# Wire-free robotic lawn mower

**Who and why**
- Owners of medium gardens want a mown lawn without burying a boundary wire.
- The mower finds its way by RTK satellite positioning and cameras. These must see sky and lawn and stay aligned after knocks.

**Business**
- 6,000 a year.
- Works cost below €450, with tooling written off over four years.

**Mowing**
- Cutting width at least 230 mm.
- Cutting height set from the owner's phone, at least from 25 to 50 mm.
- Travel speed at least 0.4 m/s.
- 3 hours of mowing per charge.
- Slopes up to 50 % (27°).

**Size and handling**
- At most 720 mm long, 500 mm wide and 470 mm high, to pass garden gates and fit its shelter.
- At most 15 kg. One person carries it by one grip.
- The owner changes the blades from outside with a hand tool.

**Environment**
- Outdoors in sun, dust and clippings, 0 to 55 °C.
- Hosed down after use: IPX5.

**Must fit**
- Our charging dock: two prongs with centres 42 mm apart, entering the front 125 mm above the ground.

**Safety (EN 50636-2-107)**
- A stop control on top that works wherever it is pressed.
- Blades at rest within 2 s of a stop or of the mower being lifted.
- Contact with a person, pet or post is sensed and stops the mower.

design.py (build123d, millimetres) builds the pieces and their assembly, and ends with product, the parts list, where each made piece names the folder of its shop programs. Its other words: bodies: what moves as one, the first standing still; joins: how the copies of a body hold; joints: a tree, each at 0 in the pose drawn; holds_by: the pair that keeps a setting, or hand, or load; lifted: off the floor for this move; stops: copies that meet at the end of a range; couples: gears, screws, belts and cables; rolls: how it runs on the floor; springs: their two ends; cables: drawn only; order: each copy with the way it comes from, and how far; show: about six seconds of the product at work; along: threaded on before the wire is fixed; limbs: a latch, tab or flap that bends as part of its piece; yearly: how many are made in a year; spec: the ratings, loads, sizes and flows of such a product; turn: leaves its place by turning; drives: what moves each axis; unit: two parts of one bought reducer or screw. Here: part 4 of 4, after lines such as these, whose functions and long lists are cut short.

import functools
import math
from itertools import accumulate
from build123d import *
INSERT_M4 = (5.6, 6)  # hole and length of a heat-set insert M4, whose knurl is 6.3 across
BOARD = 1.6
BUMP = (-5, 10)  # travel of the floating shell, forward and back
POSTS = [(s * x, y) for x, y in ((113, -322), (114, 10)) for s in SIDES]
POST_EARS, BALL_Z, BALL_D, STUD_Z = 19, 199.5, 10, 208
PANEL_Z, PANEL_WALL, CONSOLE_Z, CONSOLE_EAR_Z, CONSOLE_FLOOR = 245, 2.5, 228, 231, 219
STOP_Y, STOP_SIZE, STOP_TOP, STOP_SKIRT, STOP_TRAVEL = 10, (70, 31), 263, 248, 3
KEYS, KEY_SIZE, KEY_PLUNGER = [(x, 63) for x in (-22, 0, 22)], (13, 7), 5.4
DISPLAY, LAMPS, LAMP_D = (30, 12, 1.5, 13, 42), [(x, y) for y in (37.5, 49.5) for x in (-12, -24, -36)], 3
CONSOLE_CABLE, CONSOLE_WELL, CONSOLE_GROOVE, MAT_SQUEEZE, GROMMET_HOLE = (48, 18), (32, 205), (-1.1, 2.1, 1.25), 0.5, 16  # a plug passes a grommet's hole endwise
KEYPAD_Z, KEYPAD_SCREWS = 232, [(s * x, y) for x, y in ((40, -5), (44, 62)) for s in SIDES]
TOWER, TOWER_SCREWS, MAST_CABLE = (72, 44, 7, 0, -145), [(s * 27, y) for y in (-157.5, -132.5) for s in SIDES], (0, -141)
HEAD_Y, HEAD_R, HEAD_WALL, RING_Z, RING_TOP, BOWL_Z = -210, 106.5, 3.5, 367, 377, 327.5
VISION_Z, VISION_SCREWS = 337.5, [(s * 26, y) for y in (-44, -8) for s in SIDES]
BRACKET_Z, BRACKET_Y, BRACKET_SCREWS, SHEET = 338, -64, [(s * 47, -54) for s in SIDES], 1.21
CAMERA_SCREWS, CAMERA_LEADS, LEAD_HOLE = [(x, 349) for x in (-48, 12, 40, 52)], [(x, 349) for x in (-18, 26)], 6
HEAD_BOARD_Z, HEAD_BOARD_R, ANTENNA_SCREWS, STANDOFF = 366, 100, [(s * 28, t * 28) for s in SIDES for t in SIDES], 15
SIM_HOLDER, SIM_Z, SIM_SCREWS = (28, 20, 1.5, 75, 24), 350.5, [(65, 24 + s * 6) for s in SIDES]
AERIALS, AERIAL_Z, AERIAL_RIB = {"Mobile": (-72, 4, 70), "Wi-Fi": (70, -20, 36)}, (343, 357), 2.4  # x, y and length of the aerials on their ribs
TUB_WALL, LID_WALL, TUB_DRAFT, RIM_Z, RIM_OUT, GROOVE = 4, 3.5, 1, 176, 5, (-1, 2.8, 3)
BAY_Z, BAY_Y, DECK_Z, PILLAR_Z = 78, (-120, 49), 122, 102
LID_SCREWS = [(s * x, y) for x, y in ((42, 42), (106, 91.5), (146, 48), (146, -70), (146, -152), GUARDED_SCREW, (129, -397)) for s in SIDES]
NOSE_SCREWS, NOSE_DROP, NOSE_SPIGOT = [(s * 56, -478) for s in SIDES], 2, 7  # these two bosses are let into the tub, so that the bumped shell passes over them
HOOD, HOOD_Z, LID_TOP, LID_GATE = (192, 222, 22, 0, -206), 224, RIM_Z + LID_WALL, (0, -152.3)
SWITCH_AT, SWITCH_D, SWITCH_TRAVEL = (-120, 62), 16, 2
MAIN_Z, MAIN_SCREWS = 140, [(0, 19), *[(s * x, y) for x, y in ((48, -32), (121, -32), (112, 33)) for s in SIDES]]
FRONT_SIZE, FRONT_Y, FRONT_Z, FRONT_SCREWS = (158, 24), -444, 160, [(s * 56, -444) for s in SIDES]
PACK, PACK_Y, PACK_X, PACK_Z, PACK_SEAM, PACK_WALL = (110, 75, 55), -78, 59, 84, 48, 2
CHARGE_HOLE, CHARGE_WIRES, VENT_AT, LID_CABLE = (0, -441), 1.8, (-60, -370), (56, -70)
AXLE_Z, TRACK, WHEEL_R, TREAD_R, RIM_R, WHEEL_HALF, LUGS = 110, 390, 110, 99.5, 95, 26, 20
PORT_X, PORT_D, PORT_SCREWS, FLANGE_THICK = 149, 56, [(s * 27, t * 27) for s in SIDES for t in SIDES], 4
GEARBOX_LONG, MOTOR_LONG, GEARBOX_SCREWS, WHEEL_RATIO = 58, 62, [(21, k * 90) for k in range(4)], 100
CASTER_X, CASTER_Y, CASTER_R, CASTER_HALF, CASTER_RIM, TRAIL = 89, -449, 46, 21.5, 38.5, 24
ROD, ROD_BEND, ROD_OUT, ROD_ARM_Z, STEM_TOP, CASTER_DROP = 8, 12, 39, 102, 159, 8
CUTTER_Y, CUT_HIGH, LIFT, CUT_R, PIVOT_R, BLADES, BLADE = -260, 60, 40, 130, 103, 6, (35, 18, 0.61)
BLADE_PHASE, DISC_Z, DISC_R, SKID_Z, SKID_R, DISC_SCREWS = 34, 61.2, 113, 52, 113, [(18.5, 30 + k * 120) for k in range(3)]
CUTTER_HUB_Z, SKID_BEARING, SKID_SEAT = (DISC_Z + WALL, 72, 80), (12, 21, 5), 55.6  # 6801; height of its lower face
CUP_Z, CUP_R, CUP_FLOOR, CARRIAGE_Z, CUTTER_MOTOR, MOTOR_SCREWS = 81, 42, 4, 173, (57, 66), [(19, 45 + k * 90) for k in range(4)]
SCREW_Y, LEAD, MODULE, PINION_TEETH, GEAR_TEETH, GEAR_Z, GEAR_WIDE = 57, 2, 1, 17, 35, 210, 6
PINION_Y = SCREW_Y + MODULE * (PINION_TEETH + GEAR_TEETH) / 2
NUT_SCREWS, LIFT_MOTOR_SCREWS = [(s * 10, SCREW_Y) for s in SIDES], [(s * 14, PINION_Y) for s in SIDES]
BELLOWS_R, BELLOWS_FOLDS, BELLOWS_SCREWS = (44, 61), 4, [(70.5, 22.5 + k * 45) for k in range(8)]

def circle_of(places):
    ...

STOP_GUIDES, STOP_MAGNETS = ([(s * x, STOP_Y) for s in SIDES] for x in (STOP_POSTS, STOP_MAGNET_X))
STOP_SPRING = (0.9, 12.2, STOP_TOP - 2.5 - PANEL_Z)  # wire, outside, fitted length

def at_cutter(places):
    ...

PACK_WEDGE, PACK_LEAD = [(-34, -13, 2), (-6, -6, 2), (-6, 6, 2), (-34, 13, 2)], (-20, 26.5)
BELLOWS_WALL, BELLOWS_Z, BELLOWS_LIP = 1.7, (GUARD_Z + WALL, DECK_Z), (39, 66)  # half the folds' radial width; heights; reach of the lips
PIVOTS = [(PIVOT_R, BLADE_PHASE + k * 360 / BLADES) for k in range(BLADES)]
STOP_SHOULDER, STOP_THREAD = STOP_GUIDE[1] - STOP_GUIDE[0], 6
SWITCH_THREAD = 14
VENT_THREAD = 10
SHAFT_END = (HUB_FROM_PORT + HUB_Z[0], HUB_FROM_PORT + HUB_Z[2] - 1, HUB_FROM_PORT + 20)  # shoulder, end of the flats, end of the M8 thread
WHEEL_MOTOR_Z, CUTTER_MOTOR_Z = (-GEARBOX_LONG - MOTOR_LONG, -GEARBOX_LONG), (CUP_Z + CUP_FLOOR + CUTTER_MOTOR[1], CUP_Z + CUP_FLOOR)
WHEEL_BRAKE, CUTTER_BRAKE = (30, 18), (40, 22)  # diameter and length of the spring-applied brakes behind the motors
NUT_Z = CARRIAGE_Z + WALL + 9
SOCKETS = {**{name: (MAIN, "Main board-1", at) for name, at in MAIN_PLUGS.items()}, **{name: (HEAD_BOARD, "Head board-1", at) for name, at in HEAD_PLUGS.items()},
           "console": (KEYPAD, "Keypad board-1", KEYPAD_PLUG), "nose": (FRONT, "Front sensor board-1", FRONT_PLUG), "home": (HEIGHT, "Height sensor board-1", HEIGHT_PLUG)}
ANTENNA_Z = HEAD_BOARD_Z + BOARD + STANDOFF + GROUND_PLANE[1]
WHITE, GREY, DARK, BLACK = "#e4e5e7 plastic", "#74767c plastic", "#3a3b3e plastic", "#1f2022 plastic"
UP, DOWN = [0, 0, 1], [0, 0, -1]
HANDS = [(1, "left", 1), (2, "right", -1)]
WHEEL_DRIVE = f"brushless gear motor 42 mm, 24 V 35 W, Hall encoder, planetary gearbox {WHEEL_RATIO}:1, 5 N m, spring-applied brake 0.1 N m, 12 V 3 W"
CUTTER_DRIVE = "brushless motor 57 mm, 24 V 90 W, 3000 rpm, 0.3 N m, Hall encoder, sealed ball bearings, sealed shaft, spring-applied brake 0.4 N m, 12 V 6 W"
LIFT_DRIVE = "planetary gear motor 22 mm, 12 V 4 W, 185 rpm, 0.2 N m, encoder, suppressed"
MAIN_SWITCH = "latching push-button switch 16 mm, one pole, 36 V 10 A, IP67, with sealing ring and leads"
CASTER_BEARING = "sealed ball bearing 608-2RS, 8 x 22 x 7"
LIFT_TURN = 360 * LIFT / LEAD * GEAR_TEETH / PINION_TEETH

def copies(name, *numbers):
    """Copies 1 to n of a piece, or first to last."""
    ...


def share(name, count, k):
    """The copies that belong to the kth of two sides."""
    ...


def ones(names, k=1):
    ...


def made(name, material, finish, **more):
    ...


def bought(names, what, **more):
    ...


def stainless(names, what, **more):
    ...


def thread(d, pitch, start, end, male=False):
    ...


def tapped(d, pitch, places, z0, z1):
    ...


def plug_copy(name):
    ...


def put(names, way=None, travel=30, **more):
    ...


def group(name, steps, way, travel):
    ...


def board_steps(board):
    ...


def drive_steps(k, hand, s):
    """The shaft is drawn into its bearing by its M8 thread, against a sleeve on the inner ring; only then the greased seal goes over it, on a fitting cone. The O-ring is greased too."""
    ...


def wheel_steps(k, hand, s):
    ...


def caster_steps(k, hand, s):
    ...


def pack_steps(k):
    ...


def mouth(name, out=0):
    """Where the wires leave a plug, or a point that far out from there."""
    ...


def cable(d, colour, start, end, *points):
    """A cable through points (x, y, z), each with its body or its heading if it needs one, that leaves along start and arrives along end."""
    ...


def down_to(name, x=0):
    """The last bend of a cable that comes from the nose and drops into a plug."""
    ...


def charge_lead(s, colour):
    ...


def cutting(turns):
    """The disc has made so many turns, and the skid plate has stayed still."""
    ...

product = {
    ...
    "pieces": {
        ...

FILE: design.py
        **made("Motor cup", "PA6-GF30", BLACK), **made("Bellows", "rubber EPDM", "black rubber"), **made("Bellows ring", "PP-GF30", BLACK), **made("Guard deck", "PP-GF30", BLACK),
        **made("Left side guard", "PP", "#2c2d30 plastic"), **made("Right side guard", "PP", "#2c2d30 plastic"), **made("Cutter hub", "aluminium 6061-T6", "aluminium"),
        **made("Cutting disc", "PA6-GF30", BLACK), **made("Skid plate", "PA6-GF30", BLACK), **made("Skid retainer", "stainless steel 303", "stainless steel"), **made("Blade", "stainless steel 420", "stainless steel"),
        **made("Shell", "ASA", WHITE), **made("Bumper strip", "rubber EPDM", "#45464a plastic"), **made("Shell post", "rubber EPDM", "black rubber"),
        **made("Console", "ASA", "#2e2f32 plastic"), **made("Console cover", "ASA", BLACK), **made("Console seal", "foam", "black rubber"), **made("Key mat", "silicone", DARK), **made("Rain sensor tray", "ASA", "#b9bbbf plastic"),
        **made("Stop button", "ASA", "#d8382c plastic"), **made("Stop spring", "stainless steel 304", "stainless steel"),
        **made("Mast", "ASA", GREY), **made("Head bowl", "ASA", GREY), **made("SIM cover", "silicone", "#66686e plastic"), **made("Light ring", "PC", "#b4f0f0 plastic"), **made("Dome", "ASA", WHITE),
        **made("Heat sink", "aluminium A380", "black paint"), **made("Sink seal", "foam", "black rubber"), **made("Camera bracket", "aluminium 5052-H32", "aluminium"), **made("Ground plane", "aluminium 5052-H32", "aluminium"),

        **stainless("Handle screw, Flange screw, Frame screw, Guard screw, Post screw", "TAPPING 3.9x13"), **stainless("Lid screw, Deck screw, Mast screw, Neck screw", "TAPPING 3.9x16"),
        **stainless("Carrier screw", "TAPPING 3.9x22"), **stainless("Cover screw", "TAPPING 3.9x32"),
        **stainless("Pack screw, Clamp screw, Nut screw, Console cover screw", "TAPPING 2.9x13"), **stainless("Console screw", "TAPPING 2.9x16"),
        **stainless("Board screw, Height board screw, Bracket screw, Vision screw, Caster cap screw, Bellows screw, Keypad screw, SIM holder screw", "TAPPING 2.9x9.5"),
        **stainless("Cutter motor screw with thread lock", "ISO4762 M4x10"), **stainless("Gearbox screw with thread lock", "ISO4762 M4x12"), **stainless("Corbel screw", "ISO4762 M3x16"), **stainless("Sink screw", "ISO4762 M3x8"), **stainless("Dome screw", "ISO4762 M3x10"),
        **stainless("Disc screw with thread lock", "ISO7380 M4x10"), **stainless("Disc washer", "ISO7089 M4"), **stainless("Spindle screw with thread lock", "ISO10642 M4x10"),
        **stainless("Axle screw with thread lock", "ISO7380 M4x8"), **stainless("Stem screw with thread lock", "ISO7380 M4x12"), **stainless("Lift motor screw with thread lock, Contact screw, Camera screw, Standoff screw", "ISO7380 M3x6"),
        **stainless("Hub set screw with thread lock", "ISO4026 M4x6"), **stainless("Wheel nut", "ISO7040 M8"), **bought("Bowl insert, Dome insert, Contact insert", "INSERT M3x5"),
        **bought("Blade insert, Stop insert", "knurled heat-set insert M4 x 6 for a 5.6 hole, brass", finish="brass", material="brass C360", threads=tapped(4, 0.7, [(0, 0)], 0, -INSERT_M4[1])),
        **stainless("Stem washer, Axle washer, Post washer", "large washer M4, ISO 7093, stainless"),
        **stainless("Wheel washer", "large washer M8, ISO 7093, stainless"),
        **stainless("Stop screw with thread lock", "socket shoulder screw 5 x 35, M4, stainless", threads=[thread(4, 0.7, (0, 0, -STOP_SHOULDER), (0, 0, -STOP_SHOULDER - STOP_THREAD), True)]),
        **stainless("Collar pin", "spring pin 2.5 x 14, ISO 8752, stainless"),
        **bought("Rain sensor pin", "sealed spring-loaded contact pin 3 x 13, 2 mm stroke, fitted 12 long", finish="stainless steel", material="stainless steel 316"),
        **stainless("Guide rod", "ground stainless shaft 8 h8 x 84"),
        **stainless("Bearing spacer", "spacer sleeve 8.2 x 12 x 18.5, stainless"),
        **bought("Axle bearing outer ring, Axle bearing inner ring", "BEARING 6902"), **bought("Skid bearing outer ring, Skid bearing inner ring", "BEARING 6801"),  # both with two rubber seals
        **bought("Caster bearing outer ring", CASTER_BEARING, finish="steel", grams=8), **bought("Caster bearing inner ring", CASTER_BEARING, finish="steel", grams=4),
        **bought("Stem bush", "dry-running acetal collar bush, 8 bore, 10 outside, 10 long, E10 when pressed into an H7 seat", finish="#d8c890 plastic", material="acetal (POM)"),
        **bought("Shaft seal", "rotary shaft seal 15 x 24 x 7, type A, nbr", finish="black rubber", material="rubber NBR", grams=4),
        **bought("Screw seal", "bonded seal washer M4, 4.1 x 7 x 1, stainless with nbr lip", finish="stainless steel", grams=0.2),
        **bought("Dome screw seal", "bonded seal washer M3, 3.1 x 6.4 x 1, stainless with nbr lip", finish="stainless steel", grams=0.2),
        **bought("Stem cap", "push-on rubber cap 15.6 x 22.5", finish="black rubber", material="rubber EPDM"),
        **bought("Thermal pad", "self-adhesive thermal gap pad 32 x 20 x 1, 3 W/m K, fitted 0.8 thick", finish="#8fa8c8 plastic", material="silicone"),
        **bought("Motor O-ring", "ORING 48x1.5"), **bought("Port O-ring", "ORING 55x2"), **bought("Head O-ring", "ORING 206x2"),
        **bought("Home magnet", "MAGNET 6x3"), **bought("Bumper magnet", "MAGNET 10x3"), **bought("Stop magnet", "MAGNET 8x8"), **bought("Stem magnet", "ring magnet 12 x 4.2 x 3, neodymium, axial", finish="nickel", grams=2.2),
        **bought("Floor grommet", "two-hole sealing grommet 10 x 1.8, 4 mm panel", finish="black rubber", material="rubber EPDM"), **bought("Cable grommet", "sealing grommet 16 x 4, 3.5 mm panel", finish="black rubber", material="rubber EPDM"),
        **bought("Tube grommet", "sealing grommet 16 x 11.3, 2 mm panel", finish="black rubber", material="rubber EPDM"), **bought("Console grommet", "sealing grommet 16 x 4, 2 mm panel", finish="black rubber", material="rubber EPDM"),
        **bought("Camera grommet", "rubber grommet 6 x 3, 1.2 mm panel", finish="black rubber", material="rubber EPDM"),
        **bought("Vent", "membrane vent M12 x 1.5 with sealing ring, IP67", finish=BLACK, material="PA6", grams=2, threads=[thread(12, 1.5, (0, 0, 0), (0, 0, VENT_THREAD), True)]),
        **bought("Vent nut", "cable gland lock nut M12 x 1.5, polyamide", finish=BLACK, material="PA6", threads=[thread(12, 1.5, (0, 0, 0), (0, 0, 5))]),
        **bought("Main switch", MAIN_SWITCH, finish=BLACK, grams=12, threads=[thread(SWITCH_D, 1, (0, 0, 0), (0, 0, SWITCH_THREAD), True)]), **bought("Main switch button", MAIN_SWITCH, finish=BLACK, grams=2),
        **bought("Switch nut", "panel nut M16 x 1, brass", finish="nickel", material="brass C360", threads=[thread(SWITCH_D, 1, (0, 0, 0), (0, 0, 3))]),
        **stainless("Ball stud", "ball stud 10 mm with thread-forming shank 4 x 10, stainless", threads=[thread(4, -1.4, (0, 0, 0), (0, 0, 10), True)]),
        **stainless("Blade screw", "mower blade shoulder screw 5 x 1.2, M4 with locking patch, stainless", threads=[thread(4, 0.7, (0, 0, CUT_HIGH - DISC_Z), (0, 0, -8), True)]),
        **bought("Standoff", "male-female hexagon standoff M3 x 15 + 6, brass", finish="brass", material="brass C360", threads=[thread(3, 0.5, (0, 0, 0), (0, 0, 8)), thread(3, 0.5, (0, 0, STANDOFF), (0, 0, STANDOFF + 6), True)]),
        **bought("Lift nut", "flanged lead screw nut Tr8 x 2, brass", finish="brass", material="brass C360"),
        **bought("Ring terminal", "crimp ring terminal M3, 1 mm2", finish="tin", material="copper"),
        **bought("Gearbox housing", WHEEL_DRIVE, finish="blackened steel", grams=260, threads=tapped(4, 0.7, circle_of(GEARBOX_SCREWS), 0, -8)),
        **bought("Gearbox output", WHEEL_DRIVE, finish="steel", grams=290, threads=[thread(8, 1.25, (0, 0, SHAFT_END[1]), (0, 0, SHAFT_END[2]), True)]),
        **bought("Wheel motor stator", WHEEL_DRIVE, finish="zinc steel", grams=410), **bought("Wheel motor rotor", WHEEL_DRIVE, finish="steel", grams=120),
        **bought("Cutter motor stator", CUTTER_DRIVE, finish="zinc steel", grams=720, threads=tapped(4, 0.7, circle_of(MOTOR_SCREWS), CUTTER_MOTOR_Z[1], CUTTER_MOTOR_Z[1] + 7.5)),
        **bought("Cutter motor rotor", CUTTER_DRIVE, finish="steel", grams=220, threads=tapped(4, 0.7, [(0, 0)], SKID_SEAT, SKID_SEAT + 10)),
        **bought("Lift motor", LIFT_DRIVE, finish="zinc steel", grams=95, threads=tapped(3, 0.5, [(x, 0) for x, _ in LIFT_MOTOR_SCREWS], 0, -4)), **bought("Lift motor shaft", LIFT_DRIVE, finish="steel", grams=9),
        **bought("Battery cells", "lithium-ion battery 4S2P 18650, 14.4 V 6.9 Ah, 99 Wh, with protection board, thermistor and fuse", finish="#3f76c4 plastic", grams=460),
        **{f"{kind} plug": {"bought": f"{what} plug and socket, keyed, {amps} A", "finish": BLACK if "Micro" in what else "#f1efe6 plastic", "grams": grams} for kind, what, amps, grams in (
            ("Pack", "JST VH 2-way", 10, 2), ("Dock", "JST VH 3-way", 10, 3), ("Switch", "JST VH 4-way", 10, 4), ("Wheel", "Micro-Fit 10-way", 8, 5), ("Cutter", "Micro-Fit 12-way", 8, 6),
            ("Lift", "JST XH 6-way", 3, 1.5), ("Head", "JST XH 5-way", 3, 1.3), ("Keypad", "JST PH 10-way", 2, 1.5), ("Signal", "JST PH 6-way", 2, 1), ("Side", "JST PH 6-way side-entry", 2, 1))},
        **bought("Display", "OLED display module 0.91 inch, 128 x 32, I2C, 3.3 V 20 mA", finish="#101012 plastic", grams=3), **bought("Light pipe", "light pipe 3 x 10 with collar, polycarbonate", finish="#dfe3e6 plastic", material="PC"),
        **bought("Display window", "coated glass window 30 x 12 x 1.2, dark", finish="#101012 plastic", material="glass"),
        **bought("Stereo window", "coated glass window 80 x 15 x 1.2, dark", finish="#101012 plastic", material="glass"), **bought("Colour window", "coated glass window 30 x 23 x 1.2, dark", finish="#101012 plastic", material="glass"),
        **{name: {"bought": what, "finish": BLACK, "grams": grams, "threads": [thread(3, 0.5, (x, BRACKET_Y, z), (x, BRACKET_Y - 6.5, z)) for x, z in screws]} for name, what, grams, screws in (
            ("Stereo camera", "stereo camera module, 60 mm baseline, 5 V 1.5 W", 28, CAMERA_SCREWS[:2]), ("Colour camera", "colour camera module, 5 V 0.5 W", 9, CAMERA_SCREWS[2:]))},
        **bought("Vision module", "vision computer module with 4G, Wi-Fi and Bluetooth, two U.FL sockets and a SIM socket, 5 V 6 W", finish="#1d5a38 plastic", grams=35),
        **bought("Mobile aerial", "self-adhesive flexible LTE aerial 70 x 14, with coaxial lead and U.FL plug", finish=BLACK, grams=2),
        **bought("Wi-Fi aerial", "self-adhesive flexible 2.4 GHz aerial 36 x 14, with coaxial lead and U.FL plug", finish=BLACK, grams=1),
        **bought("SIM holder", "push-push nano-SIM holder on a carrier 28 x 20, with flat lead", finish="#1d5a38 plastic", grams=3),
        **bought("RTK antenna", "multi-band GNSS antenna 90 x 24.4, active, 3.3 V", finish="#d9cfb4 plastic", grams=130, threads=tapped(3, 0.5, ANTENNA_SCREWS, 0, 7)),
    },
    "bodies": {
        "frame": ["Chassis tub-1"],
        **{name: members for k, hand, _ in HANDS for name, members in {
            f"{hand} wheel": ones("Gearbox output, Axle bearing inner ring, Wheel hub, Wheel body, Tread, Wheel cover, Wheel washer, Wheel nut, Hub cap", k) + share("Cover screw", 6, k),
            f"{hand} rotor": [f"Wheel motor rotor-{k}"],
            f"{hand} caster": [f"{hand.title()} caster stem-1", *ones("Stem collar, Collar pin, Stem washer, Stem magnet, Stem screw with thread lock, Hub washer, Bearing spacer, Axle washer, Axle screw with thread lock", k), *share("Caster bearing inner ring", 2, k)],
            f"{hand} roller": ones("Caster wheel, Caster tyre, Caster cap", k) + share("Caster bearing outer ring", 2, k) + share("Caster cap screw", 4, k)}.items()},
        "lift pinion": ones("Lift motor shaft, Lift pinion"),
        "lift screw": ones("Lift screw, Lift gear"),
        "carriage": ones("Motor cup, Lift nut, Home magnet, Motor O-ring, Cutter motor stator, Guard deck, Left side guard, Right side guard") + copies("Nut screw", 2) + copies("Cutter motor screw with thread lock", 4) + copies("Deck screw", 4) + copies("Guard screw", 4),
        "spindle": ones("Cutter motor rotor, Cutter hub, Hub set screw with thread lock, Skid bearing inner ring, Skid retainer, Spindle screw with thread lock, Cutting disc")
        + copies("Disc washer", 3) + copies("Disc screw with thread lock", 3) + copies("Blade screw", BLADES) + copies("Blade insert", BLADES),
        "skid plate": ones("Skid plate, Skid bearing outer ring"),
        **{f"blade {k + 1}": [f"Blade-{k + 1}"] for k in range(BLADES)},
        "shell": ones("Shell, Bumper strip, Bumper magnet, Console, Console cover, Console seal, Console grommet, Key mat, Keypad board, Display, Display window, Rain sensor tray") + copies("Ball stud", 4) + copies("Console screw", 4) + copies("Console cover screw", 2) + copies("Keypad screw", 4)
        + copies("Rain sensor pin", 2) + copies("Stop spring", 2) + copies("Tube grommet", 2) + copies("Light pipe", len(LAMPS)) + [plug_copy("console")],
        "stop button": ["Stop button-1"] + copies("Stop magnet", 2) + copies("Stop insert", 2) + copies("Stop screw with thread lock", 2),
        "main switch": ["Main switch button-1"],
    },
    "joins": [
        *[[f"{a}-{k}", f"{b}-{k}", how] for k in (1, 2) for a, b, how in (
            ("Axle bearing outer ring", "Motor flange", "press"), ("Axle bearing inner ring", "Gearbox output", "press"), ("Shaft seal", "Motor flange", "press"), ("Tread", "Wheel body", "overmould"),
            ("Hub cap", "Wheel cover", "snap"), ("Battery cells", "Battery case", "glue"), ("Caster tyre", "Caster wheel", "overmould"), ("Collar pin", "Stem collar", "press"))],
        *[[name, f"{hand.title()} caster stem-1", "press"] for k, hand, _ in HANDS for name in ones("Collar pin, Hub washer", k)],
        *[[name, f"Caster wheel-{k}", "press"] for k in (1, 2) for name in share("Caster bearing outer ring", 2, k)],
        *[[name, "Chassis tub-1", "press"] for name in copies("Stem bush", 4) + ["Guide rod-1"] + copies("Stem cap", 2)],
        *[[name, f"{host}-1", "press"] for insert, count, host in (("Bowl", 4, "Head bowl"), ("Dome", 4, "Dome"), ("Contact", 2, "Contact carrier"), ("Blade", BLADES, "Cutting disc"), ("Stop", 2, "Stop button")) for name in copies(f"{insert} insert", count)],
        ["Skid bearing outer ring-1", "Skid plate-1", "press"], ["Skid bearing inner ring-1", "Skid retainer-1", "press"], ["Display-1", "Keypad board-1", "solder"],
        *[[name, "Stop button-1", "glue"] for name in copies("Stop magnet", 2)], *[[name, "Console-1", "glue"] for name in copies("Light pipe", len(LAMPS))],
        *[[name, "Rain sensor tray-1", "glue"] for name in copies("Rain sensor pin", 2)], ["SIM cover-1", "Head bowl-1", "press"], ["Lift gear-1", "Lift screw-1", "press"], ["Lift pinion-1", "Lift motor shaft-1", "press"],
        *[[f"{a}-1", f"{b}-1", "glue"] for a, b in (("Bumper strip", "Shell"), ("Bumper magnet", "Shell"), ("Home magnet", "Motor cup"), ("Display window", "Console"), ("Rain sensor tray", "Console"), ("Light ring", "Dome"),
                                                    ("Stereo window", "Head bowl"), ("Colour window", "Head bowl"), ("Mobile aerial", "Head bowl"), ("Wi-Fi aerial", "Head bowl"), ("Thermal pad", "Heat sink"))],
        *[[plug_copy(name), board, "solder"] for name, (_, board, _) in SOCKETS.items()],
    ],
    "joints": [
        *[joint for _, hand, s in HANDS for joint in (
            {"name": f"{hand} wheel", "type": "hinge", "on": "frame", "moves": f"{hand} wheel", "at": [s * TRACK / 2, 0, AXLE_Z], "axis": [1, 0, 0]},
            {"name": f"{hand} rotor", "type": "hinge", "on": "frame", "moves": f"{hand} rotor", "at": [s * (PORT_X - GEARBOX_LONG), 0, AXLE_Z], "axis": [1, 0, 0]},
            {"name": f"{hand} swivel", "type": "turn-slide", "on": "frame", "moves": f"{hand} caster", "at": [s * CASTER_X, CASTER_Y, DECK_Z], "axis": UP, "range": {"slide": [-CASTER_DROP, 0], "turn": [-180, 180]},
             "lifted": True, "holds_by": "load"},
            {"name": f"{hand} caster wheel", "type": "hinge", "on": f"{hand} caster", "moves": f"{hand} roller", "at": [s * CASTER_X, CASTER_Y + TRAIL, CASTER_R], "axis": [1, 0, 0]})],
        {"name": "lift motor", "type": "hinge", "on": "frame", "moves": "lift pinion", "at": [0, CUTTER_Y + PINION_Y, GEAR_Z], "axis": UP, "range": [-LIFT_TURN, 0]},
        {"name": "lift screw", "type": "hinge", "on": "frame", "moves": "lift screw", "at": [0, CUTTER_Y + SCREW_Y, GEAR_Z], "axis": UP},
        {"name": "cutter lift", "type": "slide", "on": "frame", "moves": "carriage", "at": [0, CUTTER_Y, CARRIAGE_Z], "axis": UP, "range": [-LIFT, 0]},
        {"name": "cutter spindle", "type": "hinge", "on": "carriage", "moves": "spindle", "at": [0, CUTTER_Y, CUP_Z], "axis": UP},
        {"name": "skid plate", "type": "hinge", "on": "spindle", "moves": "skid plate", "at": [0, CUTTER_Y, SKID_SEAT], "axis": UP},
        *[{"name": f"blade {k + 1}", "type": "hinge", "on": "spindle", "moves": f"blade {k + 1}", "at": [x, y, CUT_HIGH], "axis": UP} for k, (x, y) in enumerate(at_cutter(circle_of(PIVOTS)))],
        {"name": "bumper", "type": "slide", "on": "frame", "moves": "shell", "at": [0, -156, BALL_Z], "axis": [0, 1, 0], "range": list(BUMP)},
        {"name": "stop button", "type": "slide", "on": "shell", "moves": "stop button", "at": [0, STOP_Y, PANEL_Z], "axis": UP, "range": [-STOP_TRAVEL, 0]},
        {"name": "main switch", "type": "slide", "on": "frame", "moves": "main switch", "at": [*SWITCH_AT, PILLAR_Z], "axis": UP, "range": [0, SWITCH_TRAVEL]},
    ],
    "limbs": [{"name": f"key {k}", "of": "Key mat-1", "box": [[x - 7, y - 4, KEYPAD_Z + BOARD + 3], [x + 7, y + 4, PANEL_Z + 2]], "at": [x - 7, y, PANEL_Z - 3], "axis": [0, 1, 0], "range": [0, 5]} for k, (x, y) in enumerate(KEYS, 1)],
    "stops": [
        {"joint": "cutter lift", "at": 0, "between": ["Motor cup-1", "Lift frame-1"]}, {"joint": "cutter lift", "at": -LIFT, "between": ["Motor cup-1", "Chassis tub-1"]},
        {"joint": "stop button", "at": 0, "between": ["Stop screw with thread lock-1", "Console-1"]}, {"joint": "stop button", "at": -STOP_TRAVEL, "between": ["Stop button-1", "Console-1"]},
        *[{"joint": "bumper", "at": end, "between": ["Shell-1", "Chassis lid-1"]} for end in BUMP],
        *[{"joint": "main switch", "at": end, "between": ["Main switch button-1", "Main switch-1"]} for end in (0, SWITCH_TRAVEL)],
    ],
    "couples": [
        *[{"follows": f"{hand} rotor", "drive": f"{hand} wheel", "ratio": WHEEL_RATIO, "between": ones("Wheel motor rotor, Gearbox output", k), "unit": True} for k, hand, _ in HANDS],
        {"follows": "lift screw", "drive": "lift motor", "ratio": -PINION_TEETH / GEAR_TEETH, "between": ["Lift gear-1", "Lift pinion-1"]},
        {"follows": "cutter lift", "drive": "lift screw", "ratio": -LEAD / 360, "between": ["Lift nut-1", "Lift screw-1"]},
    ],
    "springs": [
        *[{"copy": f"Shell post-{k + 1}", "from": ["frame", [x, y, LID_TOP]], "to": ["shell", [x, y, BALL_Z]]} for k, (x, y) in enumerate(POSTS)],
        *[{"copy": f"Stop spring-{k + 1}", "from": ["shell", [x, y, PANEL_Z]], "to": ["stop button", [x, y, PANEL_Z + STOP_SPRING[2]]]} for k, (x, y) in enumerate(STOP_GUIDES)],
        {"copy": "Bellows-1", "from": ["frame", [0, CUTTER_Y, BELLOWS_Z[1]]], "to": ["carriage", [0, CUTTER_Y, BELLOWS_Z[0]]]},
    ],
    "rolls": {"along": [0, -1, 0], "wheels": [pair for k, hand, _ in HANDS for pair in ([f"{hand} wheel", f"Tread-{k}"], [f"{hand} caster wheel", f"Caster tyre-{k}"])]},
    "drives": [
        *[{"joint": f"{hand} wheel", "by": ones("Wheel motor stator, Wheel motor rotor", k), "rated": 5, "peak": 12, "speed": 260} for k, hand, _ in HANDS],
        {"joint": "cutter spindle", "by": ones("Cutter motor stator, Cutter motor rotor"), "rated": 0.27, "peak": 0.45, "speed": 18000},  # the controller holds it to 3.5 A by its shunt, which sets the rating
        {"joint": "lift motor", "by": ones("Lift motor, Lift motor shaft"), "rated": 0.14, "peak": 0.14, "speed": 1110},  # its driver's 0.43 A sets the rating, which is 230 N at the nut
    ],
    # Rails
    #   VBAT  28.8 V (24 to 33.6), behind a 10 A fuse and the main switch: both packs in series, each with its own protection board; the dock charges them with 3.3 A through the nose contacts and a diode, and off the dock a resistor keeps the contacts dead
    #   12 V  2 A, step-down on the main board: the drivers' gates, the coils of relays and brakes, and the lift motor
    #   5 V   2 A, step-down on the main board, off under 23 V: the motors' Hall sensors and the buzzer;  3.3 V  0.3 A from it: controller, inertial unit, sensor and keypad boards, display
    #   head  VBAT up the mast, 0.5 A behind a 2 A fuse, which feeds the lamps; a step-down on the head board, off under 23 V and shut off by the controller when parked, gives 5 V 2 A for the vision module and cameras, and 3.3 V for the RTK receiver and antenna
    # Loads
    #   wheel motors (1.5 A, 3.6 A peak) and cutter motor (3.5 A, 6 A peak): one three-phase driver, one shunt and one 8 A relay each on the main board, three phases, Hall signals and brake in one 10-core cable
    #   brakes: 12 V opens them, 12 W in all, and 6 V holds them open, 3 W in all
    #   lift motor (12 V, 0.4 A) with its encoder: H-bridge on the main board, 6-core cable; home sensor: height sensor board, 6-core cable
    #   caster drop and bumper sensors: front sensor board, 6-core cable; keys, display, lamps, tag, rain sensor and the stop sensors: keypad board, 10-core cable
    #   vision module: both cameras, both aerials and the SIM holder by their own leads
    # Stopping
    #   the keypad holds two lines low while STOP is up, so a broken core or plug stops the mower too
    #   STOP, both casters dropped, a tilt or the watchdog clears two latches at once, past the controller: one lets the relays and brakes fall, the other cuts the 12 V for their coils and the gates
    #   a fallen relay takes its motor off the driver: the wheel motors are shorted, and their brakes hold the mower on a slope; the cutter motor is braked by two resistors and by its own brake, which alone stops it in 1.3 s
    #   the controller sets the latches again after the OK key
    "cables": [
        cable(4, "red", UP, DOWN, (PACK_X + PACK_LEAD[0], PACK_Y + PACK_LEAD[1], PACK_Z + 46), (39, -51.5, 143), (26, -51.5, 156), (-22, -53, 158), (-42, -51, 167), (-54, -42, 171.5), mouth("pack left")),
        cable(4, "red", UP, DOWN, (-PACK_X - PACK_LEAD[0], PACK_Y - PACK_LEAD[1], PACK_Z + 46), (-39, -104.5, 145), (-50, -92, 164), *down_to("pack right", 4)),
        cable(4, "red", UP, DOWN, mouth("switch"), (-87, 1, 171), (-101, 18, 163), (-112, 38, 152), (-117, 50, 146), (*SWITCH_AT, PILLAR_Z + 30)),
        *[cable(4, "black", (0, -1, 0), DOWN, (s * 14, -WHEEL_BRAKE[0] / 2, AXLE_Z), (s * 9, -33, 128, UP), (s * 7, -33, 158.5, UP), (s * 19.5, -33, 171.5, [s, 0, 0]),
                mouth(f"wheel {hand}")) for _, hand, s in HANDS],
        cable(4.5, "black", UP, DOWN, (-10, -273, CUTTER_MOTOR_Z[0] + CUTTER_BRAKE[1], "carriage"), (24, -240, 193, "carriage"), (38, -205, 194, "carriage"), (50, -160, 176), (68, -115, 166), *down_to("cutter")),
        cable(4, "grey", (0, 1, 0), DOWN, (0, CUTTER_Y + PINION_Y + 11, 148), (24, -142, 149), (80, -116, 156), *down_to("lift")),
        cable(4, "grey", (0, 1, 0), DOWN, (*mouth("home")[:2], mouth("home")[2]), (-40, -160, 214), (-52, -136, 192), (-74, -114, 165), (-112, -78, 158), *down_to("height")),
        cable(4, "grey", (0, 1, 0), DOWN, mouth("nose"), (44, -408, 162), (96, -372, 156), (120, -290, 154), (120, -160, 158), *down_to("front", 1)),
        charge_lead(1, "red"), charge_lead(-1, "black"),
        # The keypad's and the head's leads lie in loops, so that the lid lifts 200 before they are unplugged
        cable(4.5, "grey", DOWN, DOWN, (*mouth("console"), "shell"), (*CONSOLE_CABLE, CONSOLE_WELL[1] - 2, "shell", DOWN), (51, 0, 185, "shell", [0, -1, 0]), (55, -32, 193), (56, -54, 198, [0, -1, 0]),
              (*LID_CABLE, RIM_Z + 6, DOWN), (*LID_CABLE, RIM_Z - 1, DOWN), (56, -56, 161, [0, 1, 0]), (56, -34, 161, [0, 1, 0]), (72, -18, 162, [1, 0, 0]), (96, -18, 162, [1, 0, 0]), (110, -4, 162, [0, 1, 0]), (96, 10, 162, [-1, 0, 0]),
              (34, -6, 162, [-1, 0, 0]), (20, 8, 162, [0, 1, 0]), (34, 22, 163.5, [1, 0, 0]), (42, 22, 163.6, [1, 0, 0]), mouth("keypad")),
        cable(4.5, "black", UP, UP, mouth("head"), (-38, 21, 165.5, [-1, 0, 0]), (-50, 21, 166, [-1, 0, 0]), (-64, 7, 166, [0, -1, 0]), (-50, -7, 166, [1, 0, 0]), (-14, -7, 166, [1, 0, 0]), (0, -21, 166, [0, -1, 0]),
              (0, -56, 166, [0, -1, 0]), (14, -70, 166, [1, 0, 0]), (26, -70, 166, [1, 0, 0]), (41, -85, 166, [0, -1, 0]), (24, -106, 170), (4, -132, 205), (*MAST_CABLE, 280, UP), (*MAST_CABLE, 331, UP),
              (14, -141, 345, [1, 0, 0]), (38, -164, 344, [0, -1, 0]), (19, -183, 343, [-1, 0, 0]), (0, -164, 342, [0, 1, 0]), (0, -155.5, 342, [0, 1, 0]), mouth("mast")),
        cable(4, "grey", (0, 1, 0), UP, (-10, HEAD_Y - 10, VISION_Z + 4), (-10, -208, 342, [0, 1, 0]), (-29, -189, 344, [-1, 0, 0]), (-49, -210, 345, [0, -1, 0]), (-27, -232, 345.8, [1, 0, 0]), (-12.5, -232, 345.8, [1, 0, 0]), mouth("vision")),
        *[cable(1.2, "grey", (-math.copysign(1, x), 0, 0), DOWN, (x - math.copysign(1.5, x), HEAD_Y - 24, 351), (math.copysign(40, x), HEAD_Y - 29, 351), (math.copysign(19, x), HEAD_Y - 30, 349), (math.copysign(14, x), HEAD_Y - 30, VISION_Z + 6))
          for x, _, _ in AERIALS.values()],
        cable(1, "orange", (-1, 0, 0), DOWN, (SIM_HOLDER[3] - SIM_HOLDER[0] / 2, HEAD_Y + SIM_HOLDER[4], SIM_Z + 0.8), (42, HEAD_Y + 12, 351), (19, HEAD_Y - 11, 349), (15, HEAD_Y - 15, VISION_Z + 6)),
        cable(1.5, "orange", (0, 1, 0), DOWN, (-18, HEAD_Y + BRACKET_Y, 349), (-18, HEAD_Y - 48, 349), (-16, HEAD_Y - 38, VISION_Z + 6)),
        cable(1.5, "orange", (-1, 0, 0), DOWN, (36, HEAD_Y - 72, 349), (26.3, HEAD_Y + BRACKET_Y - 1.5, 349), (25.8, HEAD_Y - 59, 349), (19, HEAD_Y - 45, 348), (16, HEAD_Y - 38, VISION_Z + 6)),
        cable(1.8, "black", DOWN, (0, 1, 0), (0, HEAD_Y, ANTENNA_Z), (7, HEAD_Y, 376.5, [1, 0, 0]), (20, HEAD_Y - 11, 374, [0, -1, 0]), (10, HEAD_Y - 21, 371.5, [-1, 0, 0]), (0, HEAD_Y - 11, 369.6, [0, 1, 0]),
              (0, HEAD_Y - 2, HEAD_BOARD_Z + BOARD + 1.2)),
    ],
    "order": [
        put("Chassis tub-1"), put(copies("Stem bush", 2), DOWN), put(copies("Stem bush", 3, 4), UP), put("Vent-1", DOWN), put("Vent nut-1", UP), put("Floor grommet-1", DOWN),
        put(ones("Main switch, Main switch button"), DOWN, 45), put("Switch nut-1", UP, 40),
        put("Handle-1", DOWN, 50), put(copies("Handle screw", 4), DOWN),
        *group("contacts", [put("Contact carrier-1"), put(copies("Contact insert", 2), UP), put(copies("Charging contact", 2), UP), put(copies("Ring terminal", 2), UP), put(copies("Contact screw", 2), UP)], DOWN, 40), put(copies("Carrier screw", 2), DOWN),
        *[step for hand in HANDS for step in drive_steps(*hand)],
        put("Guide rod-1", UP, 60),
        *group("carriage", [put("Motor cup-1"), put("Motor O-ring-1", UP, 120), put(ones("Cutter motor stator, Cutter motor rotor"), UP, 140), put(copies("Cutter motor screw with thread lock", 4), DOWN), put("Home magnet-1", UP),
                            put("Lift nut-1", UP), put(copies("Nut screw", 2), UP), put("Lift screw-1", UP, 90, lead=LEAD, at=[0, CUTTER_Y + SCREW_Y, NUT_Z])], UP, 160),
        put("Guide rod-2", UP, 90),
        *group("lift frame", [put("Lift frame-1"), put(ones("Lift motor, Lift motor shaft"), DOWN, 80), put(copies("Lift motor screw with thread lock", 2), UP), put("Lift pinion-1", UP)], UP, 90),
        put(copies("Frame screw", 4), UP, 90), put("Lift gear-1", UP), *group("height board", board_steps("Height sensor board-1"), UP, 30), put(copies("Height board screw", 2), UP),
        put("Bellows-1", DOWN, 70), put("Bellows ring-1", DOWN, 70), put(copies("Bellows screw", len(BELLOWS_SCREWS)), DOWN),
        put("Cutter hub-1", DOWN), put("Hub set screw with thread lock-1", [1, 0, 0], 15),
        *group("guard", [put("Guard deck-1"), put(ones("Left side guard, Right side guard"), DOWN), put(copies("Guard screw", 4), DOWN)], DOWN, 50), put(copies("Deck screw", 4), DOWN),
        *group("disc", [put("Cutting disc-1"), put(copies("Blade insert", BLADES), DOWN), put(copies("Blade", BLADES), DOWN), put(copies("Blade screw", BLADES), DOWN)], DOWN, 40),
        put(copies("Disc washer", 3), DOWN), put(copies("Disc screw with thread lock", 3), DOWN),
        *group("skid", [put("Skid plate-1"), put(ones("Skid bearing outer ring, Skid bearing inner ring"), UP), put("Skid retainer-1", DOWN)], DOWN, 30), put("Spindle screw with thread lock-1", DOWN),
        *[step for hand in HANDS for step in caster_steps(*hand)],
        *group("front board", board_steps("Front sensor board-1"), UP, 30), *pack_steps(1), *pack_steps(2), put("Battery clamp-1", UP, 50), put(copies("Clamp screw", 2), UP, 50),
        *group("main board", board_steps("Main board-1"), UP, 60), put(copies("Board screw", len(MAIN_SCREWS + FRONT_SCREWS)), UP, 50), put("Lid seal-1", UP, 60),

        *group("top", [
            put("Chassis lid-1"), put("Cable grommet-1", DOWN), put("Cable grommet-2", DOWN, 150), put(copies("Shell post", 4), UP), put(copies("Post washer", 8), UP), put(copies("Post screw", 8), UP),
            *group("shell", [
                put("Shell-1"), put("Bumper strip-1", [0, -1, 0], 300), put(copies("Ball stud", 4), DOWN), put("Bumper magnet-1", DOWN),
                *group("console", [put("Console-1"), put("Display window-1", UP), put(copies("Light pipe", len(LAMPS)), UP), put("Rain sensor tray-1", UP), put(copies("Rain sensor pin", 2), UP), put(copies("Stop spring", 2), UP),
                                   *group("button", [put("Stop button-1"), put(copies("Stop insert", 2), DOWN), put(copies("Stop magnet", 2), DOWN)], UP, 30), put(copies("Stop screw with thread lock", 2), DOWN, 50), put("Key mat-1", DOWN),
                                   *group("keypad", [*board_steps("Keypad board-1"), put("Display-1", UP)], DOWN, 40), put(copies("Keypad screw", 4), DOWN)], DOWN, 200),
                *group("cover", [put("Console cover-1"), put("Console seal-1", UP), put(["Console grommet-1", *copies("Tube grommet", 2)], DOWN)], DOWN, 160), put(copies("Console screw", 4), DOWN), put(copies("Console cover screw", 2), DOWN)], UP, 250),
            put("Mast-1", UP, 90), put(copies("Mast screw", 4), UP, 50),
            *group("bowl", [put("Head bowl-1"), put(copies("Bowl insert", 4), DOWN), put(ones("Stereo window, Colour window"), [0, -1, 0]), put("SIM cover-1", [1, 0, 0]), put("Sink seal-1", DOWN), put("Heat sink-1", DOWN), put(copies("Sink screw", 2), DOWN),
                            put("Cable grommet-3", DOWN), put("Vent-2", DOWN), put("Vent nut-2", UP, 40), put(ones("Mobile aerial, Wi-Fi aerial"), UP), put("SIM holder-1", UP), put(copies("SIM holder screw", 2), UP),
                            *group("cameras", [put("Camera bracket-1"), put("Camera grommet-1", [0, 1, 0]), put(ones("Stereo camera, Colour camera"), [0, -1, 0]), put(copies("Camera screw", 4), [0, 1, 0])], UP, 40), put(copies("Bracket screw", 2), UP, 40),
                            put("Thermal pad-1", UP, 45), put("Vision module-1", UP, 45), put(copies("Vision screw", 4), UP, 40)], UP, 40),
            put(copies("Corbel screw", 2), DOWN, 22), put(copies("Neck screw", 2), UP, 55),
            *group("receiver", [put("RTK antenna-1"), put("Ground plane-1", DOWN), put(copies("Standoff", 4), DOWN), *group("head board", board_steps("Head board-1"), DOWN, 30), put(copies("Standoff screw", 4), DOWN)], UP, 30),
            *group("dome", [put("Dome-1"), put(copies("Dome insert", 4), DOWN), put("Light ring-1", DOWN), put("Head O-ring-1", DOWN)], UP, 60), put(copies("Dome screw seal", 4), DOWN, 45), put(copies("Dome screw", 4), DOWN, 45)], UP, 180),
        *[step for hand in HANDS for step in wheel_steps(*hand)],
        put(copies("Lid screw", len(LID_SCREWS + NOSE_SCREWS)), DOWN),
    ],
    "show": [
        {"move": {"key 2": 5}, "seconds": 0.2}, {"move": {"key 2": 0, "lift motor": -LIFT_TURN * 0.75, **cutting(2)}, "seconds": 1.3},
        {"move": {"roll": 600, **cutting(10)}, "seconds": 2.5, "steady": True, "light": True},
        {"move": {"bumper": BUMP[1]}, "seconds": 0.3}, {"move": {"bumper": 0, "roll": 400, "left swivel.turn": 180, "right swivel.turn": -180, **cutting(13)}, "seconds": 1.2},
        {"move": {"stop button": -STOP_TRAVEL}, "seconds": 0.3}, {"move": {"stop button": 0, "lift motor": 0}, "seconds": 1},
    ],
    "spec": {"size": [444, 645, 420], "grams": 13600, "volts": 28.8, "watts": 66, "run_hours": 3, "ip": 45, "celsius": [0, 55], "use": "outdoor"},  # its rating is IPX5
}
